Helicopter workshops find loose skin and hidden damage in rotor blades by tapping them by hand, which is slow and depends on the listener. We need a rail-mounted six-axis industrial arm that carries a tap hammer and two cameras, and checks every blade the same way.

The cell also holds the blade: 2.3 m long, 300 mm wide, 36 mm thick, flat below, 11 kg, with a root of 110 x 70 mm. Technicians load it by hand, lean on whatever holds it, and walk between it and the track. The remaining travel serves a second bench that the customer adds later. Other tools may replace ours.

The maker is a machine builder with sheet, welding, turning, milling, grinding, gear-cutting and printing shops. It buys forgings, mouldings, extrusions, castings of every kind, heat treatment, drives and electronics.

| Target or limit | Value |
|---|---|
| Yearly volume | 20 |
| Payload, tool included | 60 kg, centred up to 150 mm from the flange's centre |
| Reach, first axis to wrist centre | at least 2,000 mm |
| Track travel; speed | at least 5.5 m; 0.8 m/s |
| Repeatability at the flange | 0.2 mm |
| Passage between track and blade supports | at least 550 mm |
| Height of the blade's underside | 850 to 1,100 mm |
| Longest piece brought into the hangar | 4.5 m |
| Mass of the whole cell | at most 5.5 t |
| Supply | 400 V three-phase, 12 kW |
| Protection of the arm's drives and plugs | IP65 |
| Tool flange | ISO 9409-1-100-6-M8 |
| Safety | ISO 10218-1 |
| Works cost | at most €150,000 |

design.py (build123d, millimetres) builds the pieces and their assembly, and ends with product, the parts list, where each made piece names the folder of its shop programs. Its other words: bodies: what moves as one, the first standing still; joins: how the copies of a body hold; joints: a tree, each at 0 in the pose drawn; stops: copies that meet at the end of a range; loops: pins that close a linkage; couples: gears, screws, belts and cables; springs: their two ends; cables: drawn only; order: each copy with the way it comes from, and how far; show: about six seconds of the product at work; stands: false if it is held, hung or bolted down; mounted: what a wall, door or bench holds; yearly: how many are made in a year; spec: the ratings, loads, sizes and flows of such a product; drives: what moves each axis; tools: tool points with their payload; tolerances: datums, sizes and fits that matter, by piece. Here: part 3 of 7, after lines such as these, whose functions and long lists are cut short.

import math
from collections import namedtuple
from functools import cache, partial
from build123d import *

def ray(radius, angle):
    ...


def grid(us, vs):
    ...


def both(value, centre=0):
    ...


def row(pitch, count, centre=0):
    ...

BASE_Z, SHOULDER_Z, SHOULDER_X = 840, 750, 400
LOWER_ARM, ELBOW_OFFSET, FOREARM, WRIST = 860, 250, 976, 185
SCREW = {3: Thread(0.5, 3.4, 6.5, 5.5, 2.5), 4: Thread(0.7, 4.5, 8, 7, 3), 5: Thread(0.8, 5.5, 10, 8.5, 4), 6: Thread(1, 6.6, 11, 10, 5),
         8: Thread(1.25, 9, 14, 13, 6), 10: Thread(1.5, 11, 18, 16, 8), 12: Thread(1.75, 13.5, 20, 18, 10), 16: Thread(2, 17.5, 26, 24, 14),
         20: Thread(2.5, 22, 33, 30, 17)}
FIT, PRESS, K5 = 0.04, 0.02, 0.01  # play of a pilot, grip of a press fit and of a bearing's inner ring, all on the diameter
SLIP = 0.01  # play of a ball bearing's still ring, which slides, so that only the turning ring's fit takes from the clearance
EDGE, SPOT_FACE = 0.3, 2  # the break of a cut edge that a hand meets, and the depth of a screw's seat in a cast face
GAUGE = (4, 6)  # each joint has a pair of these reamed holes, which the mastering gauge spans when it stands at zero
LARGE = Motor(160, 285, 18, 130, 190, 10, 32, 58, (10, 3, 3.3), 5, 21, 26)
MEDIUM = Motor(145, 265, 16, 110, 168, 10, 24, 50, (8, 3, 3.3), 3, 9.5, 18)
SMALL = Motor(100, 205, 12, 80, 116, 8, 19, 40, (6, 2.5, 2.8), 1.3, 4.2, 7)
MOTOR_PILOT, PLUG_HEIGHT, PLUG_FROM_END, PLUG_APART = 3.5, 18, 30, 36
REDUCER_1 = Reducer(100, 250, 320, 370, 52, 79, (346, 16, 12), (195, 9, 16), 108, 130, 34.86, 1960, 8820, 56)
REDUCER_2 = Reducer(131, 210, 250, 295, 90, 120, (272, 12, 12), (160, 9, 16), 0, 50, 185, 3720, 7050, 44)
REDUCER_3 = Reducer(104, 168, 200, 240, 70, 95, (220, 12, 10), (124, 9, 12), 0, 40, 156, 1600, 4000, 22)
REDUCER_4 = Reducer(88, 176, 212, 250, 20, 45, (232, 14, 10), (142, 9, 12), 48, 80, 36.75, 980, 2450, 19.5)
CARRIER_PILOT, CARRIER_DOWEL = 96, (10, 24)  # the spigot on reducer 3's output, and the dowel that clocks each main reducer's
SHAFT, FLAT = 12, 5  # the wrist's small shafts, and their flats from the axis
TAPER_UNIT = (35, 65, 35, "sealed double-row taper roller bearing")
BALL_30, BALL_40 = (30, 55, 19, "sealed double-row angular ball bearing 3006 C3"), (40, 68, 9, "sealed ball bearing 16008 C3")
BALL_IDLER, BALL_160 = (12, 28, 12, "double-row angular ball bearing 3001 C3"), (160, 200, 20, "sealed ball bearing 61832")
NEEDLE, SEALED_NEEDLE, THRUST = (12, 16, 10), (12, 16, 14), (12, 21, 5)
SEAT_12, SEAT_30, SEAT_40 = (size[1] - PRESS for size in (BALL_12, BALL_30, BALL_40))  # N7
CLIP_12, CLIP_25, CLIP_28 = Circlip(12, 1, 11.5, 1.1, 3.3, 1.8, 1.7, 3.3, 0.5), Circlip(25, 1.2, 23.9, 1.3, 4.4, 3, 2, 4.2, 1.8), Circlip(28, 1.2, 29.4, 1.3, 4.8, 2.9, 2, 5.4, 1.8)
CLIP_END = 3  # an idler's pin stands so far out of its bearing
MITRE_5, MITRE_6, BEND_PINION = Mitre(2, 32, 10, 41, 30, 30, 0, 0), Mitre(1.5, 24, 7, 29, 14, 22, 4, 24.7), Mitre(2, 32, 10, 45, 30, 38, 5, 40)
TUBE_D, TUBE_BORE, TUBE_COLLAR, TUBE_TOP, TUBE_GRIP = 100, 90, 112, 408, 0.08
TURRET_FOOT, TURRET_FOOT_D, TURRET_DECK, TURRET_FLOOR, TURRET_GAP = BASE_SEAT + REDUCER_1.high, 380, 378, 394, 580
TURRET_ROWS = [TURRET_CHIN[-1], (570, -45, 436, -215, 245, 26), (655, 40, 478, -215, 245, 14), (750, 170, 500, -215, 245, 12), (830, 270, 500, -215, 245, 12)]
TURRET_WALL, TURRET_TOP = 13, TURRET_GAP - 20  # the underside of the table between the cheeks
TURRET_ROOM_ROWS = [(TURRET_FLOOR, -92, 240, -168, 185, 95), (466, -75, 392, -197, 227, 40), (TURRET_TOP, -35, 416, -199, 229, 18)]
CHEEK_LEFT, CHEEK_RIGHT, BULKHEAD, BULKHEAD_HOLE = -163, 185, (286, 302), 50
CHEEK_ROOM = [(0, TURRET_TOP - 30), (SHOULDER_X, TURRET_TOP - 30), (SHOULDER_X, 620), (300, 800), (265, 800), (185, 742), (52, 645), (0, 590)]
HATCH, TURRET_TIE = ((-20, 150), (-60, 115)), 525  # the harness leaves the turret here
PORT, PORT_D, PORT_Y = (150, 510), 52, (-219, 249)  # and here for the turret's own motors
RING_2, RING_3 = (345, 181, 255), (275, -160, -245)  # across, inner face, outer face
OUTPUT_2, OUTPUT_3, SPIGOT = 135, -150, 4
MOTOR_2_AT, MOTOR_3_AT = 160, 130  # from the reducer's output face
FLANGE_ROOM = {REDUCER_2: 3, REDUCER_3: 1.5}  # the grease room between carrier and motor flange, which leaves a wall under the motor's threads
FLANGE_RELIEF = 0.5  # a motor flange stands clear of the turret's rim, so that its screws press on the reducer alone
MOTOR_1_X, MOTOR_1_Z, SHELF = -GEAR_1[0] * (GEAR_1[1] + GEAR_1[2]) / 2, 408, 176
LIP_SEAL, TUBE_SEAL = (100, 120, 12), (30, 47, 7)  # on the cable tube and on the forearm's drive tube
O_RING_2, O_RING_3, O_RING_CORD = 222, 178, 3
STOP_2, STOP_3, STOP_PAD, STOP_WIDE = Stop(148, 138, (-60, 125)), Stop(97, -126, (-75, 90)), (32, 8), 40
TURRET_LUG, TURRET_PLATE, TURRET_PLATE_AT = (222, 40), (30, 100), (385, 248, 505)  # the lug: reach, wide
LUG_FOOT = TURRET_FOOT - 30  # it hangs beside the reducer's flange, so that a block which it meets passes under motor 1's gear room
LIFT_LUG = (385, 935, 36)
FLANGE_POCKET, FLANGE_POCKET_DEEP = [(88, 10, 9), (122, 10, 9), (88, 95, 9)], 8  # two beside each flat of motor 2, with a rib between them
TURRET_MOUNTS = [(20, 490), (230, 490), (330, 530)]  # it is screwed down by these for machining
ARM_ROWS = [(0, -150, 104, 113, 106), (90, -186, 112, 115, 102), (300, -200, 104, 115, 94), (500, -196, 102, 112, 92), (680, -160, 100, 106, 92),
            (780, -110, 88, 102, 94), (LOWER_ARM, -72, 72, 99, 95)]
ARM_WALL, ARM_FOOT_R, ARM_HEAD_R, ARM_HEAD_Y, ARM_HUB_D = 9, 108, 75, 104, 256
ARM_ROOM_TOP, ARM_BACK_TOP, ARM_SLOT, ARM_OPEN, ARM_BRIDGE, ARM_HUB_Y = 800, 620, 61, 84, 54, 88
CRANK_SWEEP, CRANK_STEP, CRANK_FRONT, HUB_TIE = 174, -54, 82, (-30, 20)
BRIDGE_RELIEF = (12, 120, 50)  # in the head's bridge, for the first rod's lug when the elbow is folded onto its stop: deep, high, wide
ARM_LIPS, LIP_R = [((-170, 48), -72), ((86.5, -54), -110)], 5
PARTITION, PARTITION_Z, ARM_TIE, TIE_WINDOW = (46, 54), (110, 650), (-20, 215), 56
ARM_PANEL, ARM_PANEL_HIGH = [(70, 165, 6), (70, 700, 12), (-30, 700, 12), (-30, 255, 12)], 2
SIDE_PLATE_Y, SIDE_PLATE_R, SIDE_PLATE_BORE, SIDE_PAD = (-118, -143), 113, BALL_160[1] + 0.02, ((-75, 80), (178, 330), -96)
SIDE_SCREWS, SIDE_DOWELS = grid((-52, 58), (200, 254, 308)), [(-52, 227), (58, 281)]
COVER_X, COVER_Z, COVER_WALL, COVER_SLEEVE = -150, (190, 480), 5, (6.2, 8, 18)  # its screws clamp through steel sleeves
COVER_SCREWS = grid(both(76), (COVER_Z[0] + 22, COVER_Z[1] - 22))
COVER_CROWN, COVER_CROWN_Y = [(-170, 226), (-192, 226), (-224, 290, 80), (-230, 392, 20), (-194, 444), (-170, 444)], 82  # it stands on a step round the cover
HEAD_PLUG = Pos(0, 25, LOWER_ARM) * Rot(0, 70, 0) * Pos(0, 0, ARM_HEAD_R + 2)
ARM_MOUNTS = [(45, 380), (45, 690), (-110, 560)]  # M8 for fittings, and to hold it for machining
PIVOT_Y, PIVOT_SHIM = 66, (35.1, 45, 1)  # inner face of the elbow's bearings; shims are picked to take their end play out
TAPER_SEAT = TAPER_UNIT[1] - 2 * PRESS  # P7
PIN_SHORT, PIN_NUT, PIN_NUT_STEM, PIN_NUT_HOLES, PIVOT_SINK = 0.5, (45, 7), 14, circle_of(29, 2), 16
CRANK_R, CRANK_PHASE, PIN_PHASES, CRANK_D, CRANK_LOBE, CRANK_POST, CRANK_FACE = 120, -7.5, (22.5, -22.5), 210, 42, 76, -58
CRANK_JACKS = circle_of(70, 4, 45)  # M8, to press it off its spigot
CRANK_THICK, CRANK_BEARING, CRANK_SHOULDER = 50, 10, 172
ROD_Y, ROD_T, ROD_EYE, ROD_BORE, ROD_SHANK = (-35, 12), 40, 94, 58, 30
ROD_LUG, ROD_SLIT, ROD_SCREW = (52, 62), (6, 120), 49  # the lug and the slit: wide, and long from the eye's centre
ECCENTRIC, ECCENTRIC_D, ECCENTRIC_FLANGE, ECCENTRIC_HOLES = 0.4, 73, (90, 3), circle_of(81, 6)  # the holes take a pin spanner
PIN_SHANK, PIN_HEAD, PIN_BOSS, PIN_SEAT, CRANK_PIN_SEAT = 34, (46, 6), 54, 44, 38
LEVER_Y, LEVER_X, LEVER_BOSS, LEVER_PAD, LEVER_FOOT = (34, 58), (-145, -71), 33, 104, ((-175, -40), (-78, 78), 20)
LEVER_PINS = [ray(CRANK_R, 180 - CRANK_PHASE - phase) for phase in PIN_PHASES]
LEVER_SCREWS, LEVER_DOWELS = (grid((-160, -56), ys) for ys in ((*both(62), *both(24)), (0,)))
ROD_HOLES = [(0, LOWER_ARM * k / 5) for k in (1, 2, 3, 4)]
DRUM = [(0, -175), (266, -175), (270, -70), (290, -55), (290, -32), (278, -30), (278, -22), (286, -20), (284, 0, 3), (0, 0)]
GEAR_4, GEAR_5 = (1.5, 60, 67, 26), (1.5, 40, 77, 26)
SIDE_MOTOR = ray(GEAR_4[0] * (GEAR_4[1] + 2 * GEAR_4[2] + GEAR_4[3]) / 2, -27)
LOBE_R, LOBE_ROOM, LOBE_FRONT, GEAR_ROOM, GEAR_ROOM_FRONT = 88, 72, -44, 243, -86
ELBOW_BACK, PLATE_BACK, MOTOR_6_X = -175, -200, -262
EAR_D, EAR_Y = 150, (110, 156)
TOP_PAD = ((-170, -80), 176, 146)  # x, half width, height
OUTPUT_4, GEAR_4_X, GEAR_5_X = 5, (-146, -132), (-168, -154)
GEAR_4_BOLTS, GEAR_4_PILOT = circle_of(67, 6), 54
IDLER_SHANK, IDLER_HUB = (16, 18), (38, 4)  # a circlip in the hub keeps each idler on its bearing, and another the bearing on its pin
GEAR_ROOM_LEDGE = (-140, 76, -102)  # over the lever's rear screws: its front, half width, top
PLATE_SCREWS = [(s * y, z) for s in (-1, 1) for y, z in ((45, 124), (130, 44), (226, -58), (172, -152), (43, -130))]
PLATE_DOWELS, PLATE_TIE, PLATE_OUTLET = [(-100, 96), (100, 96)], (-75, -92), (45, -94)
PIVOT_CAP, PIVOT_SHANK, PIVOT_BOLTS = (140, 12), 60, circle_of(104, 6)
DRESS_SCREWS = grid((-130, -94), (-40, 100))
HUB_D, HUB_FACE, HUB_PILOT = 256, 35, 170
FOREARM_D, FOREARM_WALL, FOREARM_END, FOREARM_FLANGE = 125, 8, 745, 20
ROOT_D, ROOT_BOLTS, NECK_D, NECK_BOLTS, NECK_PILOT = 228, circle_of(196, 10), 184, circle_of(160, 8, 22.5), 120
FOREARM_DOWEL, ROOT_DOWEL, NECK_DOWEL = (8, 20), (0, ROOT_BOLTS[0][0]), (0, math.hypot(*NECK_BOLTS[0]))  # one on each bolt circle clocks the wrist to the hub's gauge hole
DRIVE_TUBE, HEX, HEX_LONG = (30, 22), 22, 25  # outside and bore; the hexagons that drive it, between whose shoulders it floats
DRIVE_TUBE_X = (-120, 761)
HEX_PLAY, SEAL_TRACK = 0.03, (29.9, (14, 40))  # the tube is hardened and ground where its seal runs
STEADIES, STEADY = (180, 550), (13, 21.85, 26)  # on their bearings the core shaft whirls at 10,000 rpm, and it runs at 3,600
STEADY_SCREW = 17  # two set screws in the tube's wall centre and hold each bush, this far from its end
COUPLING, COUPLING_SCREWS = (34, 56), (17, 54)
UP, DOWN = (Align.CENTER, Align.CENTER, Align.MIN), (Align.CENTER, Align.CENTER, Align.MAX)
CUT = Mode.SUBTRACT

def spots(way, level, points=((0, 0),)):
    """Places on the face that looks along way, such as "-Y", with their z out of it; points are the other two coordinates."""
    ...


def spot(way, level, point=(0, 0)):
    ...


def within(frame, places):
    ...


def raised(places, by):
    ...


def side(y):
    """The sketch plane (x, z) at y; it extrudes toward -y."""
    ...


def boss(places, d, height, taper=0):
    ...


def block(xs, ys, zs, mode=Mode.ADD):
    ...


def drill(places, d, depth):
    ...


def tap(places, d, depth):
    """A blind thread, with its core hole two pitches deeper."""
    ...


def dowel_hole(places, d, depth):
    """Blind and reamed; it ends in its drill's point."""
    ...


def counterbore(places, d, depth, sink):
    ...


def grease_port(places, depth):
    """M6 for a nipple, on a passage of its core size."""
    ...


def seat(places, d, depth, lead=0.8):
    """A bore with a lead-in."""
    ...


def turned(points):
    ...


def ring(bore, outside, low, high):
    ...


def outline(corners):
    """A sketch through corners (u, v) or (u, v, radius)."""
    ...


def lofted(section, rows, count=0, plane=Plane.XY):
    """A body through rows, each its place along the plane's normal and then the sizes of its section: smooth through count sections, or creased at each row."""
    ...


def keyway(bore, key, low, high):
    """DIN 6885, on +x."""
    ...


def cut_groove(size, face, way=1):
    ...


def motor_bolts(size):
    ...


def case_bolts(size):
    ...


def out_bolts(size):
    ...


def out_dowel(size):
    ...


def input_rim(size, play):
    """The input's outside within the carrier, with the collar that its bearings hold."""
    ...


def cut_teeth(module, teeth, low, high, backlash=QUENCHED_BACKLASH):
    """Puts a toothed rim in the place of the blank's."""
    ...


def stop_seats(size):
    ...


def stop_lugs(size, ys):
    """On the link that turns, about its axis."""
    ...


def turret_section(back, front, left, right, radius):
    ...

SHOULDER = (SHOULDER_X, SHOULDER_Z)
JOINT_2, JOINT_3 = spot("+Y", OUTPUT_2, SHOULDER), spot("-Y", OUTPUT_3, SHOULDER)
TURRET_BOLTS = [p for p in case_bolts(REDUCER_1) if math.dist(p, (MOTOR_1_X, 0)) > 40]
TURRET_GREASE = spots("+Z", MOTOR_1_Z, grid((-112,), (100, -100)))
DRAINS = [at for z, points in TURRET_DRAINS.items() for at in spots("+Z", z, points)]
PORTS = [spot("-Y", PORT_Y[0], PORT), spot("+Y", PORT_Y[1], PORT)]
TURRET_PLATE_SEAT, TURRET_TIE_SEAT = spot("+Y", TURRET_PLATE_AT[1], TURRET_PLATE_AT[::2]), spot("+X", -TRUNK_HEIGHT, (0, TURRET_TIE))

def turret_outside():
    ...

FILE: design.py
@cache
def turret_rooms():
    """The gear room under the deck, the hollow above it, and those of the cheeks."""
    with BuildPart() as cheeks:
        for inner, outer, (d, *_) in ((CHEEK_LEFT, TURRET_ROWS[-1][3], RING_3), (CHEEK_RIGHT, TURRET_ROWS[-1][4], RING_2)):
            low, high = sorted((inner, outer))
            with BuildSketch(side(high - TURRET_WALL - 2)):
                Polygon(*CHEEK_ROOM, align=None)
                with Locations(SHOULDER):
                    Circle(d / 2 + 4, mode=CUT)
            extrude(amount=high - low - 2 * TURRET_WALL - 2)
    with BuildPart() as rooms:
        add(lofted(turret_section, TURRET_ROOM_ROWS))
        add(cheeks.part)
        block(BULKHEAD, both(300), (TURRET_FLOOR, SHOULDER_Z - 60), CUT)
        boss(spots("+X", BULKHEAD[0], grid(both(90), (490,))), BULKHEAD_HOLE, BULKHEAD[1] - BULKHEAD[0])
        drill([TURRET_TIE_SEAT], 18, 40)
        with BuildSketch(Plane.XY.offset(TURRET_TOP - 5)):
            with Locations((sum(HATCH[0]) / 2, sum(HATCH[1]) / 2)):
                RectangleRounded(HATCH[0][1] - HATCH[0][0], HATCH[1][1] - HATCH[1][0], 30)
        extrude(amount=25)
        add(ring(0, REDUCER_1.body - 6, TURRET_FOOT, TURRET_DECK))
        add(ring(0, TUBE_D + 8, TURRET_DECK - 1, TURRET_FLOOR + 20))
        boss([Pos(MOTOR_1_X, 0, TURRET_FOOT + 19)], 104, MOTOR_1_Z - TURRET_FOOT - 19)
        boss(raised(PORTS, -30), PORT_D, 30)
    return rooms.part


def make_turret():
    with BuildPart() as turret:
        add(turret_outside())
        add(turret_rooms(), mode=CUT)
        seat(spots("-Z", TURRET_FOOT), REDUCER_1.body, 12)
        drill(spots("-Z", TURRET_DECK), LIP_SEAL[1], LIP_SEAL[2])
        tap(spots("-Z", TURRET_FOOT, TURRET_BOLTS), 12, 22)
        seat([Pos(MOTOR_1_X, 0, MOTOR_1_Z)], LARGE.pilot, MOTOR_PILOT + 1)
        tap(within(Pos(MOTOR_1_X, 0, 0), spots("+Z", MOTOR_1_Z, motor_bolts(LARGE))), 10, 18)
        grease_port(TURRET_GREASE, MOTOR_1_Z - TURRET_DECK + 4)
        for size, joint in ((REDUCER_2, JOINT_2), (REDUCER_3, JOINT_3)):
            seat([joint * Pos(0, 0, size.low)], size.body, size.low - 8)
            drill([joint * Pos(0, 0, size.high)], size.flange + 1, size.high - size.low)
            tap(within(joint, spots("+Z", size.low, case_bolts(size))), size.case_bolts[2], 22)
        drill([Pos(SHOULDER_X, 0, SHOULDER_Z) * stop_seats(STOP_2)[0]], 8, STOP_WIDE)
        drill([TURRET_TIE_SEAT], 8, 50)
        dowel_hole([spot("-Z", LUG_FOOT, (TURRET_LUG[0] - 10, 0)), spot("+X", SHOULDER_X + RING_2[0] / 2, (RING_2[1] + 20, SHOULDER_Z))], *GAUGE)
        drill(spots("+Y", RING_2[2], [LIFT_LUG[:2]]), 16, 40)
        drill(spots("+Y", RING_2[2], TURRET_MOUNTS), 8, RING_2[2] - RING_3[2])
        drill(raised(DRAINS, 40), 8, 40)
    return turret.part


def motor_flange_section(size, motor, face, seal):
    """Closes a main reducer and carries its motor, in the reducer's frame."""
    floor, body, pilot = size.length - 3, size.body, motor.pilot
    rim, room = size.high + FLANGE_RELIEF, size.length + FLANGE_ROOM[size]
    return [(body, size.high, 0.8), (size.flange, size.high), (size.flange, rim), (size.flange + 14, rim, 1), (size.flange + 14, face - 12), (size.flange + 6, face), (pilot, face, 0.8),
            (pilot, face - MOTOR_PILOT - 1), (size.shaft + 24, face - MOTOR_PILOT - 1), (size.shaft + 24, room), (size.carrier + 4, room),
            (size.carrier + 4, floor), (body, floor)]


FLANGE_2, FLANGE_3 = (REDUCER_2, LARGE, MOTOR_2_AT, O_RING_2), (REDUCER_3, MEDIUM, MOTOR_3_AT, O_RING_3)


def seal_groove(size, motor, face, seal):
    return seal - 1, seal + 7, size.length - 3, size.length - 3 + 0.75 * O_RING_CORD


def flange_grease(size, motor, face, seal):
    return spots("+Z", face, grid((0,), both(motor.square / 2 + 9)[::-1]))


def motor_flange(size, motor, face, seal):
    with BuildPart() as flange:
        add(turned(motor_flange_section(size, motor, face, seal)))
        add(ring(*seal_groove(size, motor, face, seal)), mode=CUT)
        counterbore(spots("+Z", face, case_bolts(size)), size.case_bolts[2], face - size.high, size.case_bolts[2] + 2)
        tap(spots("+Z", face, motor_bolts(motor)), motor.screw, motor.flange + 1)
        grease_port(flange_grease(size, motor, face, seal), face - size.length)
    return flange.part


def flange_pockets():
    """Their floors."""
    pair = [outline([(u, s * v, r) for u, v, r in FLANGE_POCKET][::s]) for s in (1, -1)]
    return [Pos(0, 0, MOTOR_2_AT - FLANGE_POCKET_DEEP) * Rot(0, 0, turn) * floor for turn in range(0, 360, 90) for floor in pair]


def make_motor_flange_2():
    with BuildPart() as flange:
        add(motor_flange(*FLANGE_2))
        for floor in flange_pockets():
            extrude(floor, amount=FLANGE_POCKET_DEEP, dir=(0, 0, 1), mode=CUT)
    return flange.part


def make_motor_flange_3():
    return motor_flange(*FLANGE_3)


def make_cable_bush():
    return turned([(PORT_D - 8, -14, 1), (PORT_D + 0.4, -14, 1), (PORT_D + 0.4, 0), (PORT_D + 10, 0), (PORT_D + 10, 4, 2), (PORT_D - 8, 4, 2)])


def make_stop_pad():
    d, thick = STOP_PAD
    return turned([(0, -8), (8, -8), (8, 0), (d, 0), (d - 2, thick, 2), (0, thick)])


def arm_section(back, front, half, narrow, radius=24):
    """Front and back lean away from the parting in the middle; a crease runs along each side."""
    right = [(front - 3, half, radius), (0.3 * back, half), (back + 3, narrow, radius)]
    return [(front, 0), *right, (back, 0), *((c[0], -c[1], *c[2:]) for c in right[::-1])]


@cache
def arm_skin(wall=0):
    rows = [(z, back + wall, front - wall, half - wall, narrow - wall, 24 - wall) for z, back, front, half, narrow in ARM_ROWS]
    return lofted(arm_section, rows, 11)


@cache
def arm_outside():
    with BuildPart() as body:
        add(arm_skin())
        add(spot("+Y", 0) * turned([(0, -116), (2 * ARM_FOOT_R - 6, -116), (2 * ARM_FOOT_R, 0), (2 * ARM_FOOT_R - 5, 90), (0, 90)]))
        add(spot("+Y", 0) * turned([(0, 90), (ARM_HUB_D, 90), (ARM_HUB_D - 4, OUTPUT_2 + SPIGOT, 3), (0, OUTPUT_2 + SPIGOT)]))
        add(spot("+Y", 0, (0, LOWER_ARM)) * turned([(0, -ARM_HEAD_Y), (2 * ARM_HEAD_R - 4, -ARM_HEAD_Y), (2 * ARM_HEAD_R + 2, 0), (2 * ARM_HEAD_R - 4, ARM_HEAD_Y), (0, ARM_HEAD_Y)]))
        with BuildPart():
            add(arm_skin(-ARM_PANEL_HIGH))
            extrude(side(OUTPUT_2) * outline(ARM_PANEL), amount=OUTPUT_2 - ARM_HUB_Y, mode=Mode.INTERSECT)
        add(stop_lugs(STOP_2, (ARM_HUB_Y + 8, STOP_2.y + 18)))
        drill(spots("+Y", STOP_2.y + 18), ARM_HUB_D + 4, STOP_2.y + 18 - OUTPUT_2 - SPIGOT)
        block(both(STOP_WIDE / 2), (STOP_3.y - 18, -ARM_HUB_Y), both(19, LOWER_ARM - STOP_3.radius))
        block(SIDE_PAD[0], (SIDE_PLATE_Y[0], SIDE_PAD[2]), SIDE_PAD[1])
        boss([HEAD_PLUG * Pos(0, 0, -6)], 18, 6)
        drill(spots("+Y", CRANK_STEP), 2 * CRANK_SWEEP, 100)
        drill(spots("+Y", OUTPUT_2 + SPIGOT), 124, 26)
        block((-300, COVER_X), both(150), COVER_Z, CUT)
    return body.part

@cache
def arm_room():
    with BuildPart() as room:
        add(arm_skin(ARM_WALL))
        block(both(300), both(150), (ARM_ROOM_TOP, LOWER_ARM + 10), CUT)
        block(both(300), both(150), (-10, 20), CUT)
        for s in (-1, 1):  # the sides thicken toward the head
            block(both(300), (s * ARM_OPEN, s * 150), (ARM_ROOM_TOP - 70, ARM_ROOM_TOP), CUT)
        block(both(300), (86, 150), (-10, ARM_HUB_D / 2 + 6), CUT)
        boss(spots("-Y", 85), 2 * (ARM_FOOT_R - 14), 185)
        with BuildSketch(side(ARM_HUB_Y)):  # where the crank and the rods swing
            Circle(CRANK_SWEEP - 4)
            with Locations((CRANK_FRONT, 0)):
                Rectangle(200, 400, align=(Align.MIN, Align.CENTER), mode=CUT)
        extrude(amount=180)
        with BuildSketch(side(ARM_HUB_Y)):  # beyond the lips' noses
            with Locations(*(Location(at, toward) for at, toward in ARM_LIPS)):
                Rectangle(6 * LIP_R, 5 * LIP_R, align=(Align.MIN, Align.CENTER))
                Circle(LIP_R, mode=CUT)
        extrude(amount=180)
        block((-200, ARM_BRIDGE), both(ARM_SLOT), (ARM_BACK_TOP + 1, LOWER_ARM + 100))
        deep, high, wide = BRIDGE_RELIEF
        with BuildSketch(side(wide - ARM_SLOT)):
            Polygon((ARM_BRIDGE, ARM_ROOM_TOP), (ARM_BRIDGE + deep, ARM_ROOM_TOP + high), (ARM_BRIDGE, ARM_ROOM_TOP + high), align=None)
        extrude(amount=wide)
        with BuildSketch(Plane.YZ.offset(-ARM_HEAD_R - 1)):
            with Locations((0, ARM_BACK_TOP + 150)):
                RectangleRounded(2 * ARM_OPEN, 300, 14)
        extrude(amount=-125)
        with BuildSketch(side(ARM_OPEN)):  # where the lever's second boss swings
            with Locations((-100, LOWER_ARM - 35)):
                Rectangle(130, 70)
            with Locations((0, LOWER_ARM)):
                Circle(CRANK_R - LEVER_BOSS - 4, mode=CUT)
        extrude(amount=30)
        block((-300, COVER_X + ARM_WALL), (-150, PARTITION[1]), (COVER_Z[0] - ARM_WALL, COVER_Z[1] + ARM_WALL), CUT)
        with BuildSketch(side(PARTITION[1])):
            with Locations((0, sum(PARTITION_Z) / 2)):
                Rectangle(600, PARTITION_Z[1] - PARTITION_Z[0])
            with Locations(ARM_TIE):
                Circle(TIE_WINDOW / 2, mode=CUT)
            with Locations(*ARM_MOUNTS):
                Circle(10, mode=CUT)
        extrude(amount=PARTITION[1] - PARTITION[0], mode=CUT)
        for x, _ in SIDE_DOWELS:  # the pad is solid only under its two rows of screws
            block(both(15, x), (-150, SIDE_PAD[2]), SIDE_PAD[1], CUT)
        with Locations(*spots("+X", COVER_X - 10, [(y * 1.17, z) for y, z in COVER_SCREWS])):
            Box(44, 16, 30, align=UP, mode=CUT)
    return room.part


def make_lower_arm():
    with BuildPart() as arm:
        add(arm_outside())
        add(arm_room(), mode=CUT)
        seat(spots("+Y", OUTPUT_2 + SPIGOT), REDUCER_2.carrier, SPIGOT)
        tap(within(spot("+Y", OUTPUT_2), spots("+Z", 0, out_bolts(REDUCER_2))), 16, 28)
        for way, y in (("+Y", ARM_HEAD_Y), ("-Y", -ARM_HEAD_Y)):
            seat(spots(way, y, [(0, LOWER_ARM)]), TAPER_SEAT, ARM_HEAD_Y - PIVOT_Y)
            drill(spots(way, y, [(0, LOWER_ARM)]), 57, ARM_HEAD_Y - ARM_SLOT)
        tap(spots("-X", COVER_X, COVER_SCREWS), 6, 14)
        tap(spots("-Y", ARM_HUB_Y, [HUB_TIE]), 8, 10)
        tap([HEAD_PLUG], 6, 10)
        drill(spots("+Y", OUTPUT_2, ARM_MOUNTS), 8, 2 * OUTPUT_2)
        drill(spots("+Y", OUTPUT_2, [ARM_TIE]), 8, OUTPUT_2 - ARM_HUB_Y)
        drill(spots("-Y", SIDE_PLATE_Y[0], SIDE_SCREWS), 12, SIDE_PAD[2] - SIDE_PLATE_Y[0])
        dowel_hole(spots("-Y", SIDE_PLATE_Y[0], SIDE_DOWELS), 12, 15)
        dowel_hole(within(spot("+Y", OUTPUT_2), spots("+Z", 0, out_dowel(REDUCER_2))), CARRIER_DOWEL[0], CARRIER_DOWEL[1] / 2)
        drill([Pos(0, 0, LOWER_ARM) * stop_seats(STOP_3)[0]], 8, STOP_WIDE)
        dowel_hole(spots("+X", ARM_HUB_D / 2, [(OUTPUT_2 - 8, 0)]) + spots("+X", ARM_HEAD_R, [(ARM_HEAD_Y - 20, LOWER_ARM)]), *GAUGE)
    return arm.part


def make_side_plate():
    (back, front), (_, top), _ = SIDE_PAD
    thick = SIDE_PLATE_Y[0] - SIDE_PLATE_Y[1]
    with BuildPart() as side_plate:
        with BuildSketch():
            Circle(SIDE_PLATE_R)
            add(outline([(SIDE_PLATE_R - 2, 12), (front, top, 15), (back, top, 15), (2 - SIDE_PLATE_R, 12)]))
        extrude(amount=thick)
        chamfer(side_plate.faces().filter_by(Plane.XY).edges(), EDGE)
        seat(spots("+Z", thick), SIDE_PLATE_BORE, thick)
        counterbore(spots("+Z", thick, SIDE_SCREWS), 12, thick, 8)
        drill(spots("+Z", thick, SIDE_DOWELS), 12, thick)
    return side_plate.part


def cover_crown(wall=0):
    with BuildPart() as crown:
        with BuildSketch(side(0)):
            add(outline(COVER_CROWN))
            if wall:
                offset(amount=-wall)
        extrude(amount=COVER_CROWN_Y - wall, both=True)
    return crown.part


def make_back_cover():
    with BuildPart() as cover:
        add([arm_skin(COVER_WALL), cover_crown(COVER_WALL)])
        with BuildSketch(Plane.YZ.offset(COVER_X + 1)):  # lugs, pointed so that they print free
            with Locations(*[(y * 1.28, z) for y, z in COVER_SCREWS]):
                Rectangle(54, 54, rotation=45)
        extrude(amount=-90, mode=CUT)
        room = cover.part
        add(arm_skin(), mode=Mode.REPLACE)
        add(cover_crown())
        block((-300, COVER_X), both(150), (COVER_Z[0] + 0.5, COVER_Z[1] - 0.5), Mode.INTERSECT)
        add(room, mode=CUT)
        counterbore(spots("-X", COVER_X - 80, COVER_SCREWS), 6, 80, 80 - COVER_SLEEVE[2])
        drill(spots("+X", COVER_X, COVER_SCREWS), COVER_SLEEVE[1] + 0.3, COVER_SLEEVE[2])
    return cover.part


CRANK_PINS = [Pos(*ray(CRANK_R, 180 + phase), y - TAPER_UNIT[2] / 2 - OUTPUT_3) for phase, y in zip(PIN_PHASES, ROD_Y)]
CRANK_BACK, CRANK_FLOOR = CRANK_FACE - OUTPUT_3 - CRANK_THICK, 50
CRANK_SCREW_Z = CRANK_BACK + 6


@cache
def crank_casting():
    """The pins lie toward -x, the second on a post that reaches past the first rod; z runs from the reducer toward the rods."""
    face, (x, y, top) = CRANK_FACE - OUTPUT_3, CRANK_PINS[1].position
    with BuildPart() as crank:
        with BuildSketch(Plane.XY.offset(face)):
            Circle(CRANK_D / 2)
            with Locations((x - CRANK_LOBE, 0)):
                RectangleRounded(CRANK_R + CRANK_LOBE, 2 * (y + CRANK_LOBE), CRANK_LOBE, align=(Align.MIN, Align.CENTER))
        extrude(amount=-CRANK_THICK, taper=1.5)
        shoulder = CRANK_BEARING + BALL_160[2]
        add(turned([(0, 0), (BALL_160[0] + K5, 0, 0.8), (BALL_160[0] + K5, shoulder), (CRANK_SHOULDER, shoulder), (CRANK_SHOULDER + 1, CRANK_BACK), (0, CRANK_BACK)]))
        add(turned([(0, CRANK_FLOOR), (124, CRANK_FLOOR, 8), (140, face), (0, face)]), mode=CUT)
        boss([Pos(x, y, face)], CRANK_POST, top - face - 6, 1.5)
        boss(raised(CRANK_PINS, -10), PIN_BOSS, 10, 10)
    return crank.part


def make_crank():
    with BuildPart() as crank:
        add(crank_casting())
        seat(spots("-Z", 0), CARRIER_PILOT, SPIGOT + 1)
        tap(spots("-Z", 0, out_bolts(REDUCER_3)), 12, 22)
        dowel_hole(spots("-Z", 0, [(u, -v) for u, v in out_dowel(REDUCER_3)]), CARRIER_DOWEL[0], CARRIER_DOWEL[1] / 2)
        seat(CRANK_PINS, PIN_SHANK, CRANK_PIN_SEAT + 0.5)
        counterbore(spots("-Z", CRANK_BACK, [tuple(at.position)[:2] for at in CRANK_PINS]), 12, 100, CRANK_SCREW_Z - CRANK_BACK)
        drill(spots("+Z", CRANK_FLOOR, CRANK_JACKS), 8, CRANK_FLOOR)
    return crank.part


JOURNAL, PIN_TOP, BOLT_HOLE, BOLT_SINK = TAPER_UNIT[0] - 0.01, TAPER_UNIT[2] + PIN_HEAD[1], SCREW[12].clear, SCREW[12].sink
PIN_HEAD_SECTION = [(JOURNAL, TAPER_UNIT[2]), (PIN_HEAD[0], TAPER_UNIT[2]), (PIN_HEAD[0], PIN_TOP, 1)]
LINK_PIN_SHANK, LINK_END, LINK_SCREW_Z = PIN_SHANK + 0.05, PIN_SHORT - PIN_SEAT, PIN_TOP - 12


def nut_socket(end):
    """From a pin's bore out to its end, round the stem of its nut."""
    return [(BOLT_HOLE, end + PIN_NUT_STEM), (BOLT_SINK, end + PIN_NUT_STEM), (BOLT_SINK, end, 0.5)]


LINK_PIN = [*nut_socket(LINK_END), (LINK_PIN_SHANK, LINK_END, 1), (LINK_PIN_SHANK, 0.5), (JOURNAL, 1.5), *PIN_HEAD_SECTION, (BOLT_SINK, PIN_TOP), (BOLT_SINK, LINK_SCREW_Z), (BOLT_HOLE, LINK_SCREW_Z)]
CRANK_PIN_SHANK, CRANK_PIN_THREAD = PIN_SHANK - 0.02, (20, 26)  # the thread starts so deep, to let its screw stretch, and is so long
CRANK_PIN = [(0, -CRANK_PIN_SEAT), (CRANK_PIN_SHANK, -CRANK_PIN_SEAT, 1.2), (CRANK_PIN_SHANK, 0.5), (JOURNAL, 1.5), *PIN_HEAD_SECTION, (0, PIN_TOP)]
PIN_NUT_BLANK = [(0, -PIN_NUT[1]), (PIN_NUT[0], -PIN_NUT[1], 1), (PIN_NUT[0], 0), (BOLT_SINK - 0.2, 0), (BOLT_SINK - 0.2, PIN_NUT_STEM - 1, 0.8), (0, PIN_NUT_STEM - 1)]


def make_link_pin():
    return turned(LINK_PIN)


def make_crank_pin():
    free, long = CRANK_PIN_THREAD
    with BuildPart() as pin:
        add(turned(CRANK_PIN))
        drill(spots("-Z", -CRANK_PIN_SEAT), 14, free)
        tap(spots("-Z", free - CRANK_PIN_SEAT), 12, long)
    return pin.part


def make_pin_nut():
    """Its flange bears by z = 0, and has two holes for a pin spanner."""
    with BuildPart() as nut:
        add(turned(PIN_NUT_BLANK))
        drill(spots("-Z", -PIN_NUT[1]), 12, PIN_NUT[1] + PIN_NUT_STEM)
        drill(spots("-Z", -PIN_NUT[1], PIN_NUT_HOLES), 5, PIN_NUT[1])
    return nut.part


ROD_EYES, ROD_CLAMP = [(0, 0), (0, LOWER_ARM)], (LOWER_ARM - ROD_SCREW, ROD_T / 2)
ROD_SHOULDER, ECCENTRIC_SEAT = (ROD_T - TAPER_UNIT[2]) / 2, TAPER_UNIT[1] - PRESS  # the clamp adds to the press


@cache
def rod_plan():
    (lug, lug_long), slit_long = ROD_LUG, ROD_SLIT[1]
    right = [(ROD_SHANK / 2, 0), (ROD_SHANK / 2, LOWER_ARM - 1.5 * slit_long, 200), (lug / 2, LOWER_ARM - lug_long, 40), (lug / 2, LOWER_ARM)]
    with BuildSketch() as plan:
        with Locations(*ROD_EYES):
            Circle(ROD_EYE / 2)
        add(outline([*right, *((-c[0], *c[1:]) for c in right[::-1])]))
        fillet([v for v in plan.vertices() if abs(abs(v.X) - ROD_SHANK / 2) < 0.01 and v.Y < ROD_EYE], 40)
    return plan.sketch


def make_rod():
    (wide, long), half = ROD_SLIT, ROD_LUG[0] / 2
    with BuildPart() as rod:
        extrude(rod_plan(), amount=ROD_T)
        chamfer(rod.faces().filter_by(Plane.XY).edges(), EDGE)
        seat(spots("+Z", ROD_T, ROD_EYES[:1]), TAPER_SEAT, ROD_T - ROD_SHOULDER)
        drill(spots("+Z", ROD_T, ROD_EYES[:1]), ROD_BORE, ROD_T)
        seat([spot("+Z", ROD_T, ROD_EYES[1]) * Rot(0, 0, -90)], ECCENTRIC_D, ROD_T)
        with BuildSketch():
            SlotCenterPoint((0, LOWER_ARM - long / 2), (0, LOWER_ARM), wide)
        extrude(amount=ROD_T, mode=CUT)
        drill([spot("-X", -half, ROD_CLAMP)], SCREW[10].clear, half)
        drill([spot("+X", half, ROD_CLAMP)], 10, half)
        drill(spots("+Z", ROD_T, ROD_HOLES), 6.6, ROD_T)  # it is screwed down by these to be bored
    return rod.part


ECCENTRIC_TOP, ECCENTRIC_CORE = ROD_T + ECCENTRIC_FLANGE[1], 50
ECCENTRIC_BLANK = [(ECCENTRIC_CORE, 0), (ECCENTRIC_D - FIT, 0, 0.8), (ECCENTRIC_D - FIT, ROD_T), (ECCENTRIC_FLANGE[0], ROD_T), (ECCENTRIC_FLANGE[0], ECCENTRIC_TOP, 0.5), (ECCENTRIC_CORE, ECCENTRIC_TOP)]


def make_eccentric_bush():
    with BuildPart() as bush:
        add(turned(ECCENTRIC_BLANK))
        seat([Pos(ECCENTRIC, 0, ECCENTRIC_TOP)], ECCENTRIC_SEAT, ECCENTRIC_TOP - ROD_SHOULDER)
        drill([Pos(ECCENTRIC, 0, ECCENTRIC_TOP)], ROD_BORE, ECCENTRIC_TOP)
        drill(spots("+Z", ECCENTRIC_TOP, ECCENTRIC_HOLES), 5, ECCENTRIC_FLANGE[1])
    return bush.part


LEVER_SEATS = [spot("-Y", y + TAPER_UNIT[2] / 2, at) for y, at in zip(ROD_Y, LEVER_PINS)]
LEVER_BACK, PIN_NUT_ROOM = ROD_Y[1] + TAPER_UNIT[2] / 2 + PIN_SEAT, PIN_NUT[0] + 3


@cache
def lever_casting():
    """A web behind both rods carries the second pin, and a lobe that reaches past the second rod's eye the first; the web is thicker where it swings clear of the arm's head."""
    xs, ys, thick = LEVER_FOOT
    (bx, bz), under = LEVER_PINS[1], LEVER_PAD - thick
    plan = outline([(LEVER_X[0], under), (LEVER_X[0], bz - LEVER_BOSS, 40), (LEVER_X[1], bz - LEVER_BOSS, LEVER_BOSS), (LEVER_X[1], under)])
    with BuildPart() as lever:
        extrude(side(LEVER_Y[0]) * plan, amount=LEVER_Y[1] - LEVER_Y[0], dir=(0, 1, 0))
        for front, back, centre, clear in ((LEVER_Y[1], ys[1], (0, 0), CRANK_R - LEVER_BOSS - 1), (ROD_Y[0] + ROD_T / 2 + 3, LEVER_Y[0], (bx, bz), ROD_EYE / 2 + 4)):
            with BuildSketch(side(back)):
                add(plan)
                with Locations(centre):
                    Circle(clear, mode=CUT)
            extrude(amount=back - front)
        block(xs, ys, (under - SPOT_FACE, LEVER_PAD))
        boss(raised(LEVER_SEATS, -6), PIN_BOSS, 6)
    return lever.part


def make_lever():
    _, (_, back), thick = LEVER_FOOT
    with BuildPart() as lever:
        add(lever_casting())
        seat(LEVER_SEATS, PIN_SHANK, PIN_SEAT)
        drill(LEVER_SEATS[:1], 12, LEVER_BACK - ROD_Y[0])  # threaded; the pin is pressed out through it
        drill([spot("+Y", back, LEVER_PINS[0])], 14, back - LEVER_Y[1])
        drill([spot("+Y", back, LEVER_PINS[1])], PIN_NUT_ROOM, back - LEVER_BACK)
        counterbore(spots("-Z", LEVER_PAD - thick - SPOT_FACE, LEVER_SCREWS), 16, thick + SPOT_FACE, SPOT_FACE)
        drill(spots("+Z", LEVER_PAD, LEVER_DOWELS), 10, thick + SPOT_FACE)
    return lever.part


def gearbox_outline(middle, lobe):
    """The elbow's gearbox seen along the forearm: a round middle, with a lobe for each side motor."""
    y, z = SIDE_MOTOR
    with BuildSketch() as sketch:
        Circle(middle)
        for s in (-1, 1):
            with Locations((s * y / 2, z / 2)):
                SlotCenterToCenter(math.hypot(y, z), 2 * lobe, rotation=math.degrees(math.atan2(z, s * y)))
    return sketch.sketch


def gearbox_flange():
    with BuildSketch() as sketch:
        add(gearbox_outline(DRUM[1][0] / 2 + 2, LOBE_R))
        with Locations(*PLATE_SCREWS, *PLATE_DOWELS):
            Circle(13)
    return sketch.sketch


@cache
def elbow_outside():
    y, z = SIDE_MOTOR
    (x0, x1), half, top = TOP_PAD
    axis = -ELBOW_OFFSET
    with BuildPart() as body:
        add(spot("+X", 0) * turned(DRUM))
        extrude(Plane.YZ.offset(ELBOW_BACK) * gearbox_flange(), amount=32)
        for s in (-1, 1):
            with BuildPart() as lobe:
                with BuildSketch(Plane.YZ.offset(ELBOW_BACK + 10)):
                    with Locations((s * y / 2, z / 2)):
                        SlotCenterToCenter(math.hypot(y, z), 2 * LOBE_R - 4, rotation=math.degrees(math.atan2(z, s * y)))
                extrude(amount=LOBE_FRONT - ELBOW_BACK - 10)
                fillet(lobe.edges().group_by(Axis.X)[-1], 28)
            with BuildSketch(side(max(s * EAR_Y[0], s * (EAR_Y[1] - 14)))):
                Polygon((-58, axis + 10), (66, axis + 10), (-6, axis + 205), (-118, axis + 190), (-80, axis + 100), align=None)
            extrude(amount=EAR_Y[1] - 14 - EAR_Y[0])
            add(spot("+Y" if s > 0 else "-Y", 0, (0, axis)) * turned([(0, EAR_Y[0] - 0.5), (EAR_D, EAR_Y[0] - 0.5, 3), (EAR_D - 4, EAR_Y[1], 2), (0, EAR_Y[1])]))
        with BuildSketch(Plane.YZ.offset(x0)) as pad:  # it carries what is mounted on the elbow
            Polygon((-half, top), (-half, top - 52), (-100, top - 52), (-60, 60), (60, 60), (100, top - 52), (half, top - 52), (half, top), align=None)
            fillet([v for v in pad.vertices() if abs(v.X) > half - 1], 10)
        extrude(amount=x1 - x0)
        add(Pos(0, 0, axis) * stop_lugs(STOP_3, both(16, STOP_3.y)))
        drill([Pos(0, 0, axis) * spot("-Y", -EAR_Y[1], LEVER_PINS[0])], BOLT_SINK + 2, EAR_Y[1] - EAR_Y[0] + 1)  # the first link pin's screw goes in past the lug's back
        block((ELBOW_BACK, LEVER_FOOT[0][1] + 5), both(LEVER_FOOT[1][1] + 1), (axis + LEVER_PAD, -95))
    return body.part


@cache
def elbow_room():
    with BuildPart() as room:
        extrude(Plane.YZ.offset(ELBOW_BACK) * gearbox_outline(GEAR_ROOM / 2, LOBE_ROOM), amount=GEAR_ROOM_FRONT - ELBOW_BACK)
        block((ELBOW_BACK, GEAR_ROOM_LEDGE[0]), both(GEAR_ROOM_LEDGE[1]), (LEVER_PAD - ELBOW_OFFSET, GEAR_ROOM_LEDGE[2]), CUT)
        boss(spots("+X", GEAR_ROOM_FRONT), REDUCER_4.body - 6, -GEAR_ROOM_FRONT)
        boss(spots("+X", OUTPUT_4 - REDUCER_4.high + 3), REDUCER_4.flange - 2, REDUCER_4.high - OUTPUT_4 - 3)
    return room.part


JOINT_4 = spot("-X", OUTPUT_4)
ELBOW_NIPPLE = spot("+Z", TOP_PAD[2], (-155, -20))


def make_elbow_housing():
    with BuildPart() as housing:
        add(elbow_outside())
        add(elbow_room(), mode=CUT)
        seat(spots("+X", 0), REDUCER_4.flange + 4, REDUCER_4.high - OUTPUT_4)
        seat(spots("+X", OUTPUT_4 - REDUCER_4.high), REDUCER_4.body, OUTPUT_4 - REDUCER_4.high - GEAR_ROOM_FRONT)
        tap(within(JOINT_4, spots("-Z", REDUCER_4.high, case_bolts(REDUCER_4))), 10, 22)
        tap(spots("-X", ELBOW_BACK, PLATE_SCREWS), 8, 18)
        dowel_hole(spots("-X", ELBOW_BACK, PLATE_DOWELS), 8, 14)
        for way, y in (("+Y", EAR_Y[1]), ("-Y", -EAR_Y[1])):
            ear = spot(way, y, (0, -ELBOW_OFFSET))
            seat([ear], PIVOT_SHANK, EAR_Y[1] - EAR_Y[0] + 1)
            tap(within(ear, spots("+Z", 0, PIVOT_BOLTS)), 8, 18)
        tap(spots("-Z", LEVER_PAD - ELBOW_OFFSET, LEVER_SCREWS), 16, 31)
        dowel_hole(spots("-Z", LEVER_PAD - ELBOW_OFFSET, LEVER_DOWELS), 10, 16)
        tap(spots("+Z", TOP_PAD[2], DRESS_SCREWS), 8, 18)
        grease_port([ELBOW_NIPPLE], 42)
        dowel_hole([spot("+X", EAR_D / 2, (EAR_Y[0] + 16, -ELBOW_OFFSET)), spot("+Z", DRUM[-3][0] / 2, (-12, 0))], *GAUGE)
    return housing.part


PIVOT_END, PIVOT_SHOULDER, PIVOT_SCREW_Z = PIVOT_Y + PIN_SHORT - EAR_Y[1], PIVOT_Y + TAPER_UNIT[2] + PIVOT_SHIM[2] - EAR_Y[1], PIVOT_CAP[1] - PIVOT_SINK
PIVOT_PIN = [*nut_socket(PIVOT_END), (JOURNAL, PIVOT_END, 1), (JOURNAL, PIVOT_SHOULDER), (44, PIVOT_SHOULDER), (44, EAR_Y[0] - EAR_Y[1]), (PIVOT_SHANK - FIT, EAR_Y[0] - EAR_Y[1], 1),
             (PIVOT_SHANK - FIT, 0), (PIVOT_CAP[0], 0), (PIVOT_CAP[0], PIVOT_CAP[1], 4), (BOLT_SINK, PIVOT_CAP[1]), (BOLT_SINK, PIVOT_SCREW_Z), (BOLT_HOLE, PIVOT_SCREW_Z)]


def make_pivot_pin():
    with BuildPart() as pin:
        add(turned(PIVOT_PIN))
        counterbore(spots("+Z", PIVOT_CAP[1], PIVOT_BOLTS), 8, PIVOT_CAP[1], 8)
    return pin.part


SIDE_MOTORS = [SIDE_MOTOR, (-SIDE_MOTOR[0], SIDE_MOTOR[1])]
TOWARD_4, TOWARD_5 = (math.degrees(math.atan2(z, y)) for y, z in SIDE_MOTORS)
ELBOW_IDLERS = [ray(module * (teeth + idler) / 2, toward) for (module, teeth, idler, _), toward in ((GEAR_4, TOWARD_4), (GEAR_5, TOWARD_5))]
KEY_HOLE = spot("+Y", SMALL.square / 2 + 4, (0, ELBOW_BACK - MOTOR_6_X - COUPLING_SCREWS[1]))  # the coupling is tightened through it
PLATE_THICK, PLATE_TOP = ELBOW_BACK - PLATE_BACK, ELBOW_BACK - MOTOR_6_X


@cache
def motor_plate_casting():
    """z runs from the elbow housing's back toward the motors; x and y are the housing's y and z, seen from behind."""
    with BuildPart() as plate:
        extrude(gearbox_flange(), amount=PLATE_THICK)
        with BuildSketch():
            RectangleRounded(SMALL.square + 8, SMALL.square + 8, 12)
        extrude(amount=PLATE_TOP)
        drill(spots("+Z", PLATE_TOP, [(0, 0), *SIDE_MOTORS]), 48, PLATE_TOP)
        drill(spots("+Z", PLATE_TOP), 64, PLATE_TOP - PLATE_THICK)  # room of the coupling
    return plate.part


def make_motor_plate():
    thick, top = PLATE_THICK, PLATE_TOP
    with BuildPart() as plate:
        add(motor_plate_casting())
        chamfer(plate.faces().sort_by(Axis.Z)[-1].outer_wire().edges(), EDGE)
        with BuildPart(mode=CUT):  # the break round the flange
            rim = Pos(0, 0, thick - EDGE) * gearbox_flange()
            extrude(rim, amount=EDGE)
            extrude(rim, amount=EDGE, taper=45, mode=CUT)
        for places in (spots("+Z", thick, SIDE_MOTORS), spots("+Z", top)):
            seat(places, SMALL.pilot, MOTOR_PILOT + 1)
        tap(spots("+Z", top, motor_bolts(SMALL)), 8, 16)
        tap([at * hole for at in spots("+Z", thick, SIDE_MOTORS) for hole in spots("+Z", 0, motor_bolts(SMALL))], 8, 16)
        seat(spots("-Z", 0), SEAT_30, BALL_30[2])
        counterbore(spots("+Z", thick, PLATE_SCREWS), 8, thick, 9)
        drill([KEY_HOLE], 12, 32)
        tap(spots("+Z", thick, [PLATE_TIE]), 8, 10)
        grease_port(spots("+Z", thick, [PLATE_OUTLET]), thick)
        drill(spots("-Z", 0, PLATE_DOWELS), 8, 12)
        drill(spots("-Z", 0, [(-y, z) for y, z in ELBOW_IDLERS]), IDLER_SHANK[0], IDLER_SHANK[1] + 1)
    return plate.part


def make_roll_reducer_input():
    size, rim = REDUCER_4, input_rim(REDUCER_4, 0)
    face = OUTPUT_4 - GEAR_4_X[1]
    with BuildPart() as shaft:
        add(turned([(size.bore, rim[0][1]), *rim, (size.shaft, face), (GEAR_4_PILOT - FIT, face), (GEAR_4_PILOT - FIT, face + 6, 0.6), (size.bore, face + 6)]))
        drill(spots("+Z", face, GEAR_4_BOLTS), 6, 14)
    return shaft.part


GEAR_WIDE = GEAR_4_X[1] - GEAR_4_X[0]
GEAR_4_BLANK = [(GEAR_4_PILOT, 0, 0.5), (GEAR_4[0] * (GEAR_4[1] + 2), 0), (GEAR_4[0] * (GEAR_4[1] + 2), GEAR_WIDE), (GEAR_4_PILOT, GEAR_WIDE, 0.5)]


def make_gear_4():
    with BuildPart() as gear:
        add(turned(GEAR_4_BLANK))
        drill(spots("+Z", GEAR_WIDE, GEAR_4_BOLTS), SCREW[6].clear, GEAR_WIDE)
        cut_teeth(*GEAR_4[:2], 0, GEAR_WIDE)
    return gear.part


def elbow_idler_blank(module, teeth):
    tip, floor, top = module * (teeth + 2), GEAR_WIDE - BALL_IDLER[2], GEAR_WIDE + IDLER_HUB[1]
    return [(24, 0), (tip, 0), (tip, GEAR_WIDE), (IDLER_HUB[0], GEAR_WIDE), (IDLER_HUB[0], top, 0.5), (SEAT_12, top, 0.4), (SEAT_12, floor), (24, floor)]


def elbow_idler(module, teeth):
    with BuildPart() as gear:
        add(turned(elbow_idler_blank(module, teeth)))
        cut_groove(CLIP_28, GEAR_WIDE)
        cut_teeth(module, teeth, 0, GEAR_WIDE)
    return gear.part


def make_idler_4():
    return elbow_idler(GEAR_4[0], GEAR_4[2])


def make_idler_5():
    return elbow_idler(GEAR_5[0], GEAR_5[2])


def elbow_idler_pin(end):
    """Pressed into the motor plate, whose face is z = 0."""
    (d, deep), top = IDLER_SHANK, end - ELBOW_BACK
    return [(0, -deep), (d + 3 * PRESS, -deep, 0.8), (d + 3 * PRESS, 0), (22, 0), (22, top - GEAR_WIDE - 2), (16, top - GEAR_WIDE - 2), (16, top - BALL_IDLER[2]),
            (SHAFT - SLIP, top - BALL_IDLER[2]), (SHAFT - SLIP, top + CLIP_END, 0.5), (0, top + CLIP_END)]


def clipped_pin(section):
    """A circlip on its end keeps the bearing on."""
    with BuildPart() as pin:
        add(turned(section))
        cut_groove(CLIP_12, section[-1][1] - CLIP_END)
    return pin.part


def make_idler_pin_4():
    return clipped_pin(elbow_idler_pin(GEAR_4_X[1]))


def make_idler_pin_5():
    return clipped_pin(elbow_idler_pin(GEAR_5_X[1]))


GEAR_5_BLANK = [(NEEDLE[1], ELBOW_BACK - BALL_30[2], 0.5), (BALL_30[0] + K5, ELBOW_BACK - BALL_30[2], 1), (BALL_30[0] + K5, ELBOW_BACK), (37, ELBOW_BACK), (37, GEAR_5_X[0]),
                (GEAR_5[0] * (GEAR_5[1] + 2), GEAR_5_X[0]), (GEAR_5[0] * (GEAR_5[1] + 2), GEAR_5_X[1]), (36, GEAR_5_X[1]), (36, DRIVE_TUBE_X[0] - 0.3),
                (25, DRIVE_TUBE_X[0] - 0.3), (25, DRIVE_TUBE_X[0] + HEX_LONG - 3, 1), (13, DRIVE_TUBE_X[0] + HEX_LONG - 3, 2.5), (13, ELBOW_BACK - BALL_30[2] + NEEDLE[2]), (NEEDLE[1], ELBOW_BACK - BALL_30[2] + NEEDLE[2])]


def hexagon_end(low, high):
    with BuildPart() as chips:
        add(ring(0, 27, low, high))
        with BuildSketch(Plane.XY.offset(low)):
            RegularPolygon((HEX - HEX_PLAY) / 2, 6, major_radius=False)
        extrude(amount=high - low, mode=CUT)
    add(chips.part, mode=CUT)


def make_gear_5():
    with BuildPart() as gear:
        add(turned(GEAR_5_BLANK))
        hexagon_end(DRIVE_TUBE_X[0] - 0.3, DRIVE_TUBE_X[0] + HEX_LONG)
        cut_teeth(*GEAR_5[:2], *GEAR_5_X)
    return gear.part


DRIVE_TUBE_ENDS = [(HEX + 4, DRIVE_TUBE_X[0]), (DRIVE_TUBE[0] - 2.7, DRIVE_TUBE_X[0]), (DRIVE_TUBE[0], DRIVE_TUBE_X[0] + 4), (DRIVE_TUBE[0], DRIVE_TUBE_X[1], 0.5), (HEX + 4, DRIVE_TUBE_X[1]),
                   (DRIVE_TUBE[1], DRIVE_TUBE_X[1] - 2), (DRIVE_TUBE[1], DRIVE_TUBE_X[0] + 2)]  # a cone leads it into its seal, and the hexagons into it


STEADY_TAPS = [at for way, s in (("+X", 1), ("-X", -1)) for at in spots(way, s * DRIVE_TUBE[0] / 2, [(0, x + STEADY_SCREW) for x in STEADIES])]


def make_drive_tube():
    with BuildPart() as tube:
        add(turned(DRIVE_TUBE_ENDS))
        drill(STEADY_TAPS, 4, DRIVE_TUBE[0] / 2)
        add(ring(SEAL_TRACK[0], DRIVE_TUBE[0] + 2, *SEAL_TRACK[1]), mode=CUT)
        for start in (DRIVE_TUBE_X[0], DRIVE_TUBE_X[1] - HEX_LONG):
            with BuildSketch(Plane.XY.offset(start)):
                RegularPolygon(HEX / 2, 6, major_radius=False)
            extrude(amount=HEX_LONG, mode=CUT)
    return tube.part


STEADY_BUSH = [(SEALED_NEEDLE[1], 0, 0.5), (STEADY[1], 0, 0.5), (STEADY[1], STEADY[2], 0.5), (19, STEADY[2]), (STEADY[0], STEADY[2] - 8), (STEADY[0], SEALED_NEEDLE[2]), (SEALED_NEEDLE[1], SEALED_NEEDLE[2])]


def make_steady_bush():
    return turned(STEADY_BUSH)


CORE_X = (MOTOR_6_X + SMALL.reach + 2, FOREARM - MITRE_6.front)
CORE_FLATS = (MOTOR_6_X + 6 + COUPLING[1] + 1, FOREARM - MITRE_6.back)
CORE_LEAD, CORE_CLIP = (SHAFT - 0.9, 3), DRIVE_TUBE_X[1] - HEX_LONG + 3 - THRUST[2]
CORE_ENDS = [[(CORE_LEAD[0], end), (SHAFT, end + s * CORE_LEAD[1])] for end, s in zip(CORE_X, (1, -1))]


def make_core_shaft():
    with BuildPart() as shaft:
        add(turned([(0, CORE_X[0]), *CORE_ENDS[0], *CORE_ENDS[1][::-1], (0, CORE_X[1])]))
        for span in ((CORE_X[0], CORE_FLATS[0]), (CORE_FLATS[1], CORE_X[1])):
            block((FLAT, SHAFT), both(SHAFT), span, CUT)
        cut_groove(CLIP_12, CORE_CLIP, -1)
    return shaft.part


COUPLING_TAPS = [spot("-X", -COUPLING[0] / 2, (0, COUPLING_SCREWS[0])), spot("+X", COUPLING[0] / 2, (0, COUPLING_SCREWS[1]))]


def make_coupling():
    """Its bellows give along the shaft, which is located in the wrist."""
    with BuildPart() as coupling:
        add(turned([(SMALL.shaft, 6), (COUPLING[0], 6, 1), (COUPLING[0], 6 + COUPLING[1], 1), (SHAFT + FIT, 6 + COUPLING[1], 0.8), (SHAFT + FIT, SMALL.reach + 1), (SMALL.shaft, SMALL.reach + 1)]))
        for z in row(4, 4, 36):
            add(ring(COUPLING[0] - 6, COUPLING[0], z - 1, z + 1), mode=CUT)
        keyway(SMALL.shaft, SMALL.key, 6, SMALL.reach)
        block((FLAT + 0.03, 8), both(5), (SMALL.reach + 1, 5 + COUPLING[1]))
        drill(COUPLING_TAPS, 6, 12.5)
    return coupling.part

HUB_FLOOR, HUB_BORE, HUB_SEAT, HUB_BOLTS = HUB_FACE - 5, 40, REDUCER_4.carrier, out_bolts(REDUCER_4)
FOREARM_HUB = [(HUB_SEAT, OUTPUT_4 - 3, 0.8), (HUB_D, OUTPUT_4 - 3, 1), (HUB_D, 20), (HUB_D - 10, 23), (HUB_D - 10, HUB_FACE, 2), (HUB_PILOT, HUB_FACE, 0.8), (HUB_PILOT, HUB_FLOOR),
               (TUBE_SEAL[1], HUB_FLOOR, 0.8), (TUBE_SEAL[1], HUB_FLOOR - TUBE_SEAL[2]), (HUB_BORE, HUB_FLOOR - TUBE_SEAL[2]), (HUB_BORE, OUTPUT_4, 1), (HUB_SEAT, OUTPUT_4)]


def make_forearm_hub():
    with BuildPart() as hub:
        add(turned(FOREARM_HUB))
        counterbore(spots("+Z", HUB_FLOOR, HUB_BOLTS), 12, HUB_FACE, 13)
        dowel_hole(spots("-Z", OUTPUT_4, [(u, -v) for u, v in out_dowel(REDUCER_4)]), CARRIER_DOWEL[0], CARRIER_DOWEL[1] / 2)
        dowel_hole(spots("+Y", HUB_D / 2, [(0, 12)]), *GAUGE)
        tap(spots("+Z", HUB_FACE, ROOT_BOLTS), 10, 22)
        dowel_hole([spot("+Z", HUB_FACE, ROOT_DOWEL)], FOREARM_DOWEL[0], FOREARM_DOWEL[1] / 2)
    return hub.part


FOREARM_BORE, ROOT_BACK, NECK_BACK = FOREARM_D - 2 * FOREARM_WALL, HUB_FACE + FOREARM_FLANGE, FOREARM_END - FOREARM_FLANGE
FOREARM_SECTION = [(FOREARM_BORE, HUB_FACE - 4), (HUB_PILOT - FIT, HUB_FACE - 4, 0.8), (HUB_PILOT - FIT, HUB_FACE), (ROOT_D, HUB_FACE), (ROOT_D, ROOT_BACK, 2), (172, ROOT_BACK),
                   (146, ROOT_BACK + 8), (134, ROOT_BACK + 28), (FOREARM_D + 4, ROOT_BACK + 90), (FOREARM_D, NECK_BACK - 30), (FOREARM_D + 5, NECK_BACK - 8), (140, NECK_BACK),
                   (NECK_D, NECK_BACK, 2), (NECK_D, FOREARM_END), (NECK_PILOT, FOREARM_END, 0.8), (NECK_PILOT, FOREARM_END - 5), (FOREARM_BORE, FOREARM_END - 5)]


def make_forearm():
    with BuildPart() as arm:
        add(turned(FOREARM_SECTION))
        drill(spots("-Z", HUB_FACE, ROOT_BOLTS), SCREW[10].clear, FOREARM_FLANGE)
        drill(spots("+Z", FOREARM_END, NECK_BOLTS), SCREW[10].clear, FOREARM_FLANGE)
        dowel_hole([spot("-Z", HUB_FACE, ROOT_DOWEL), spot("+Z", FOREARM_END, NECK_DOWEL)], FOREARM_DOWEL[0], FOREARM_DOWEL[1] / 2 + 1)
    return arm.part
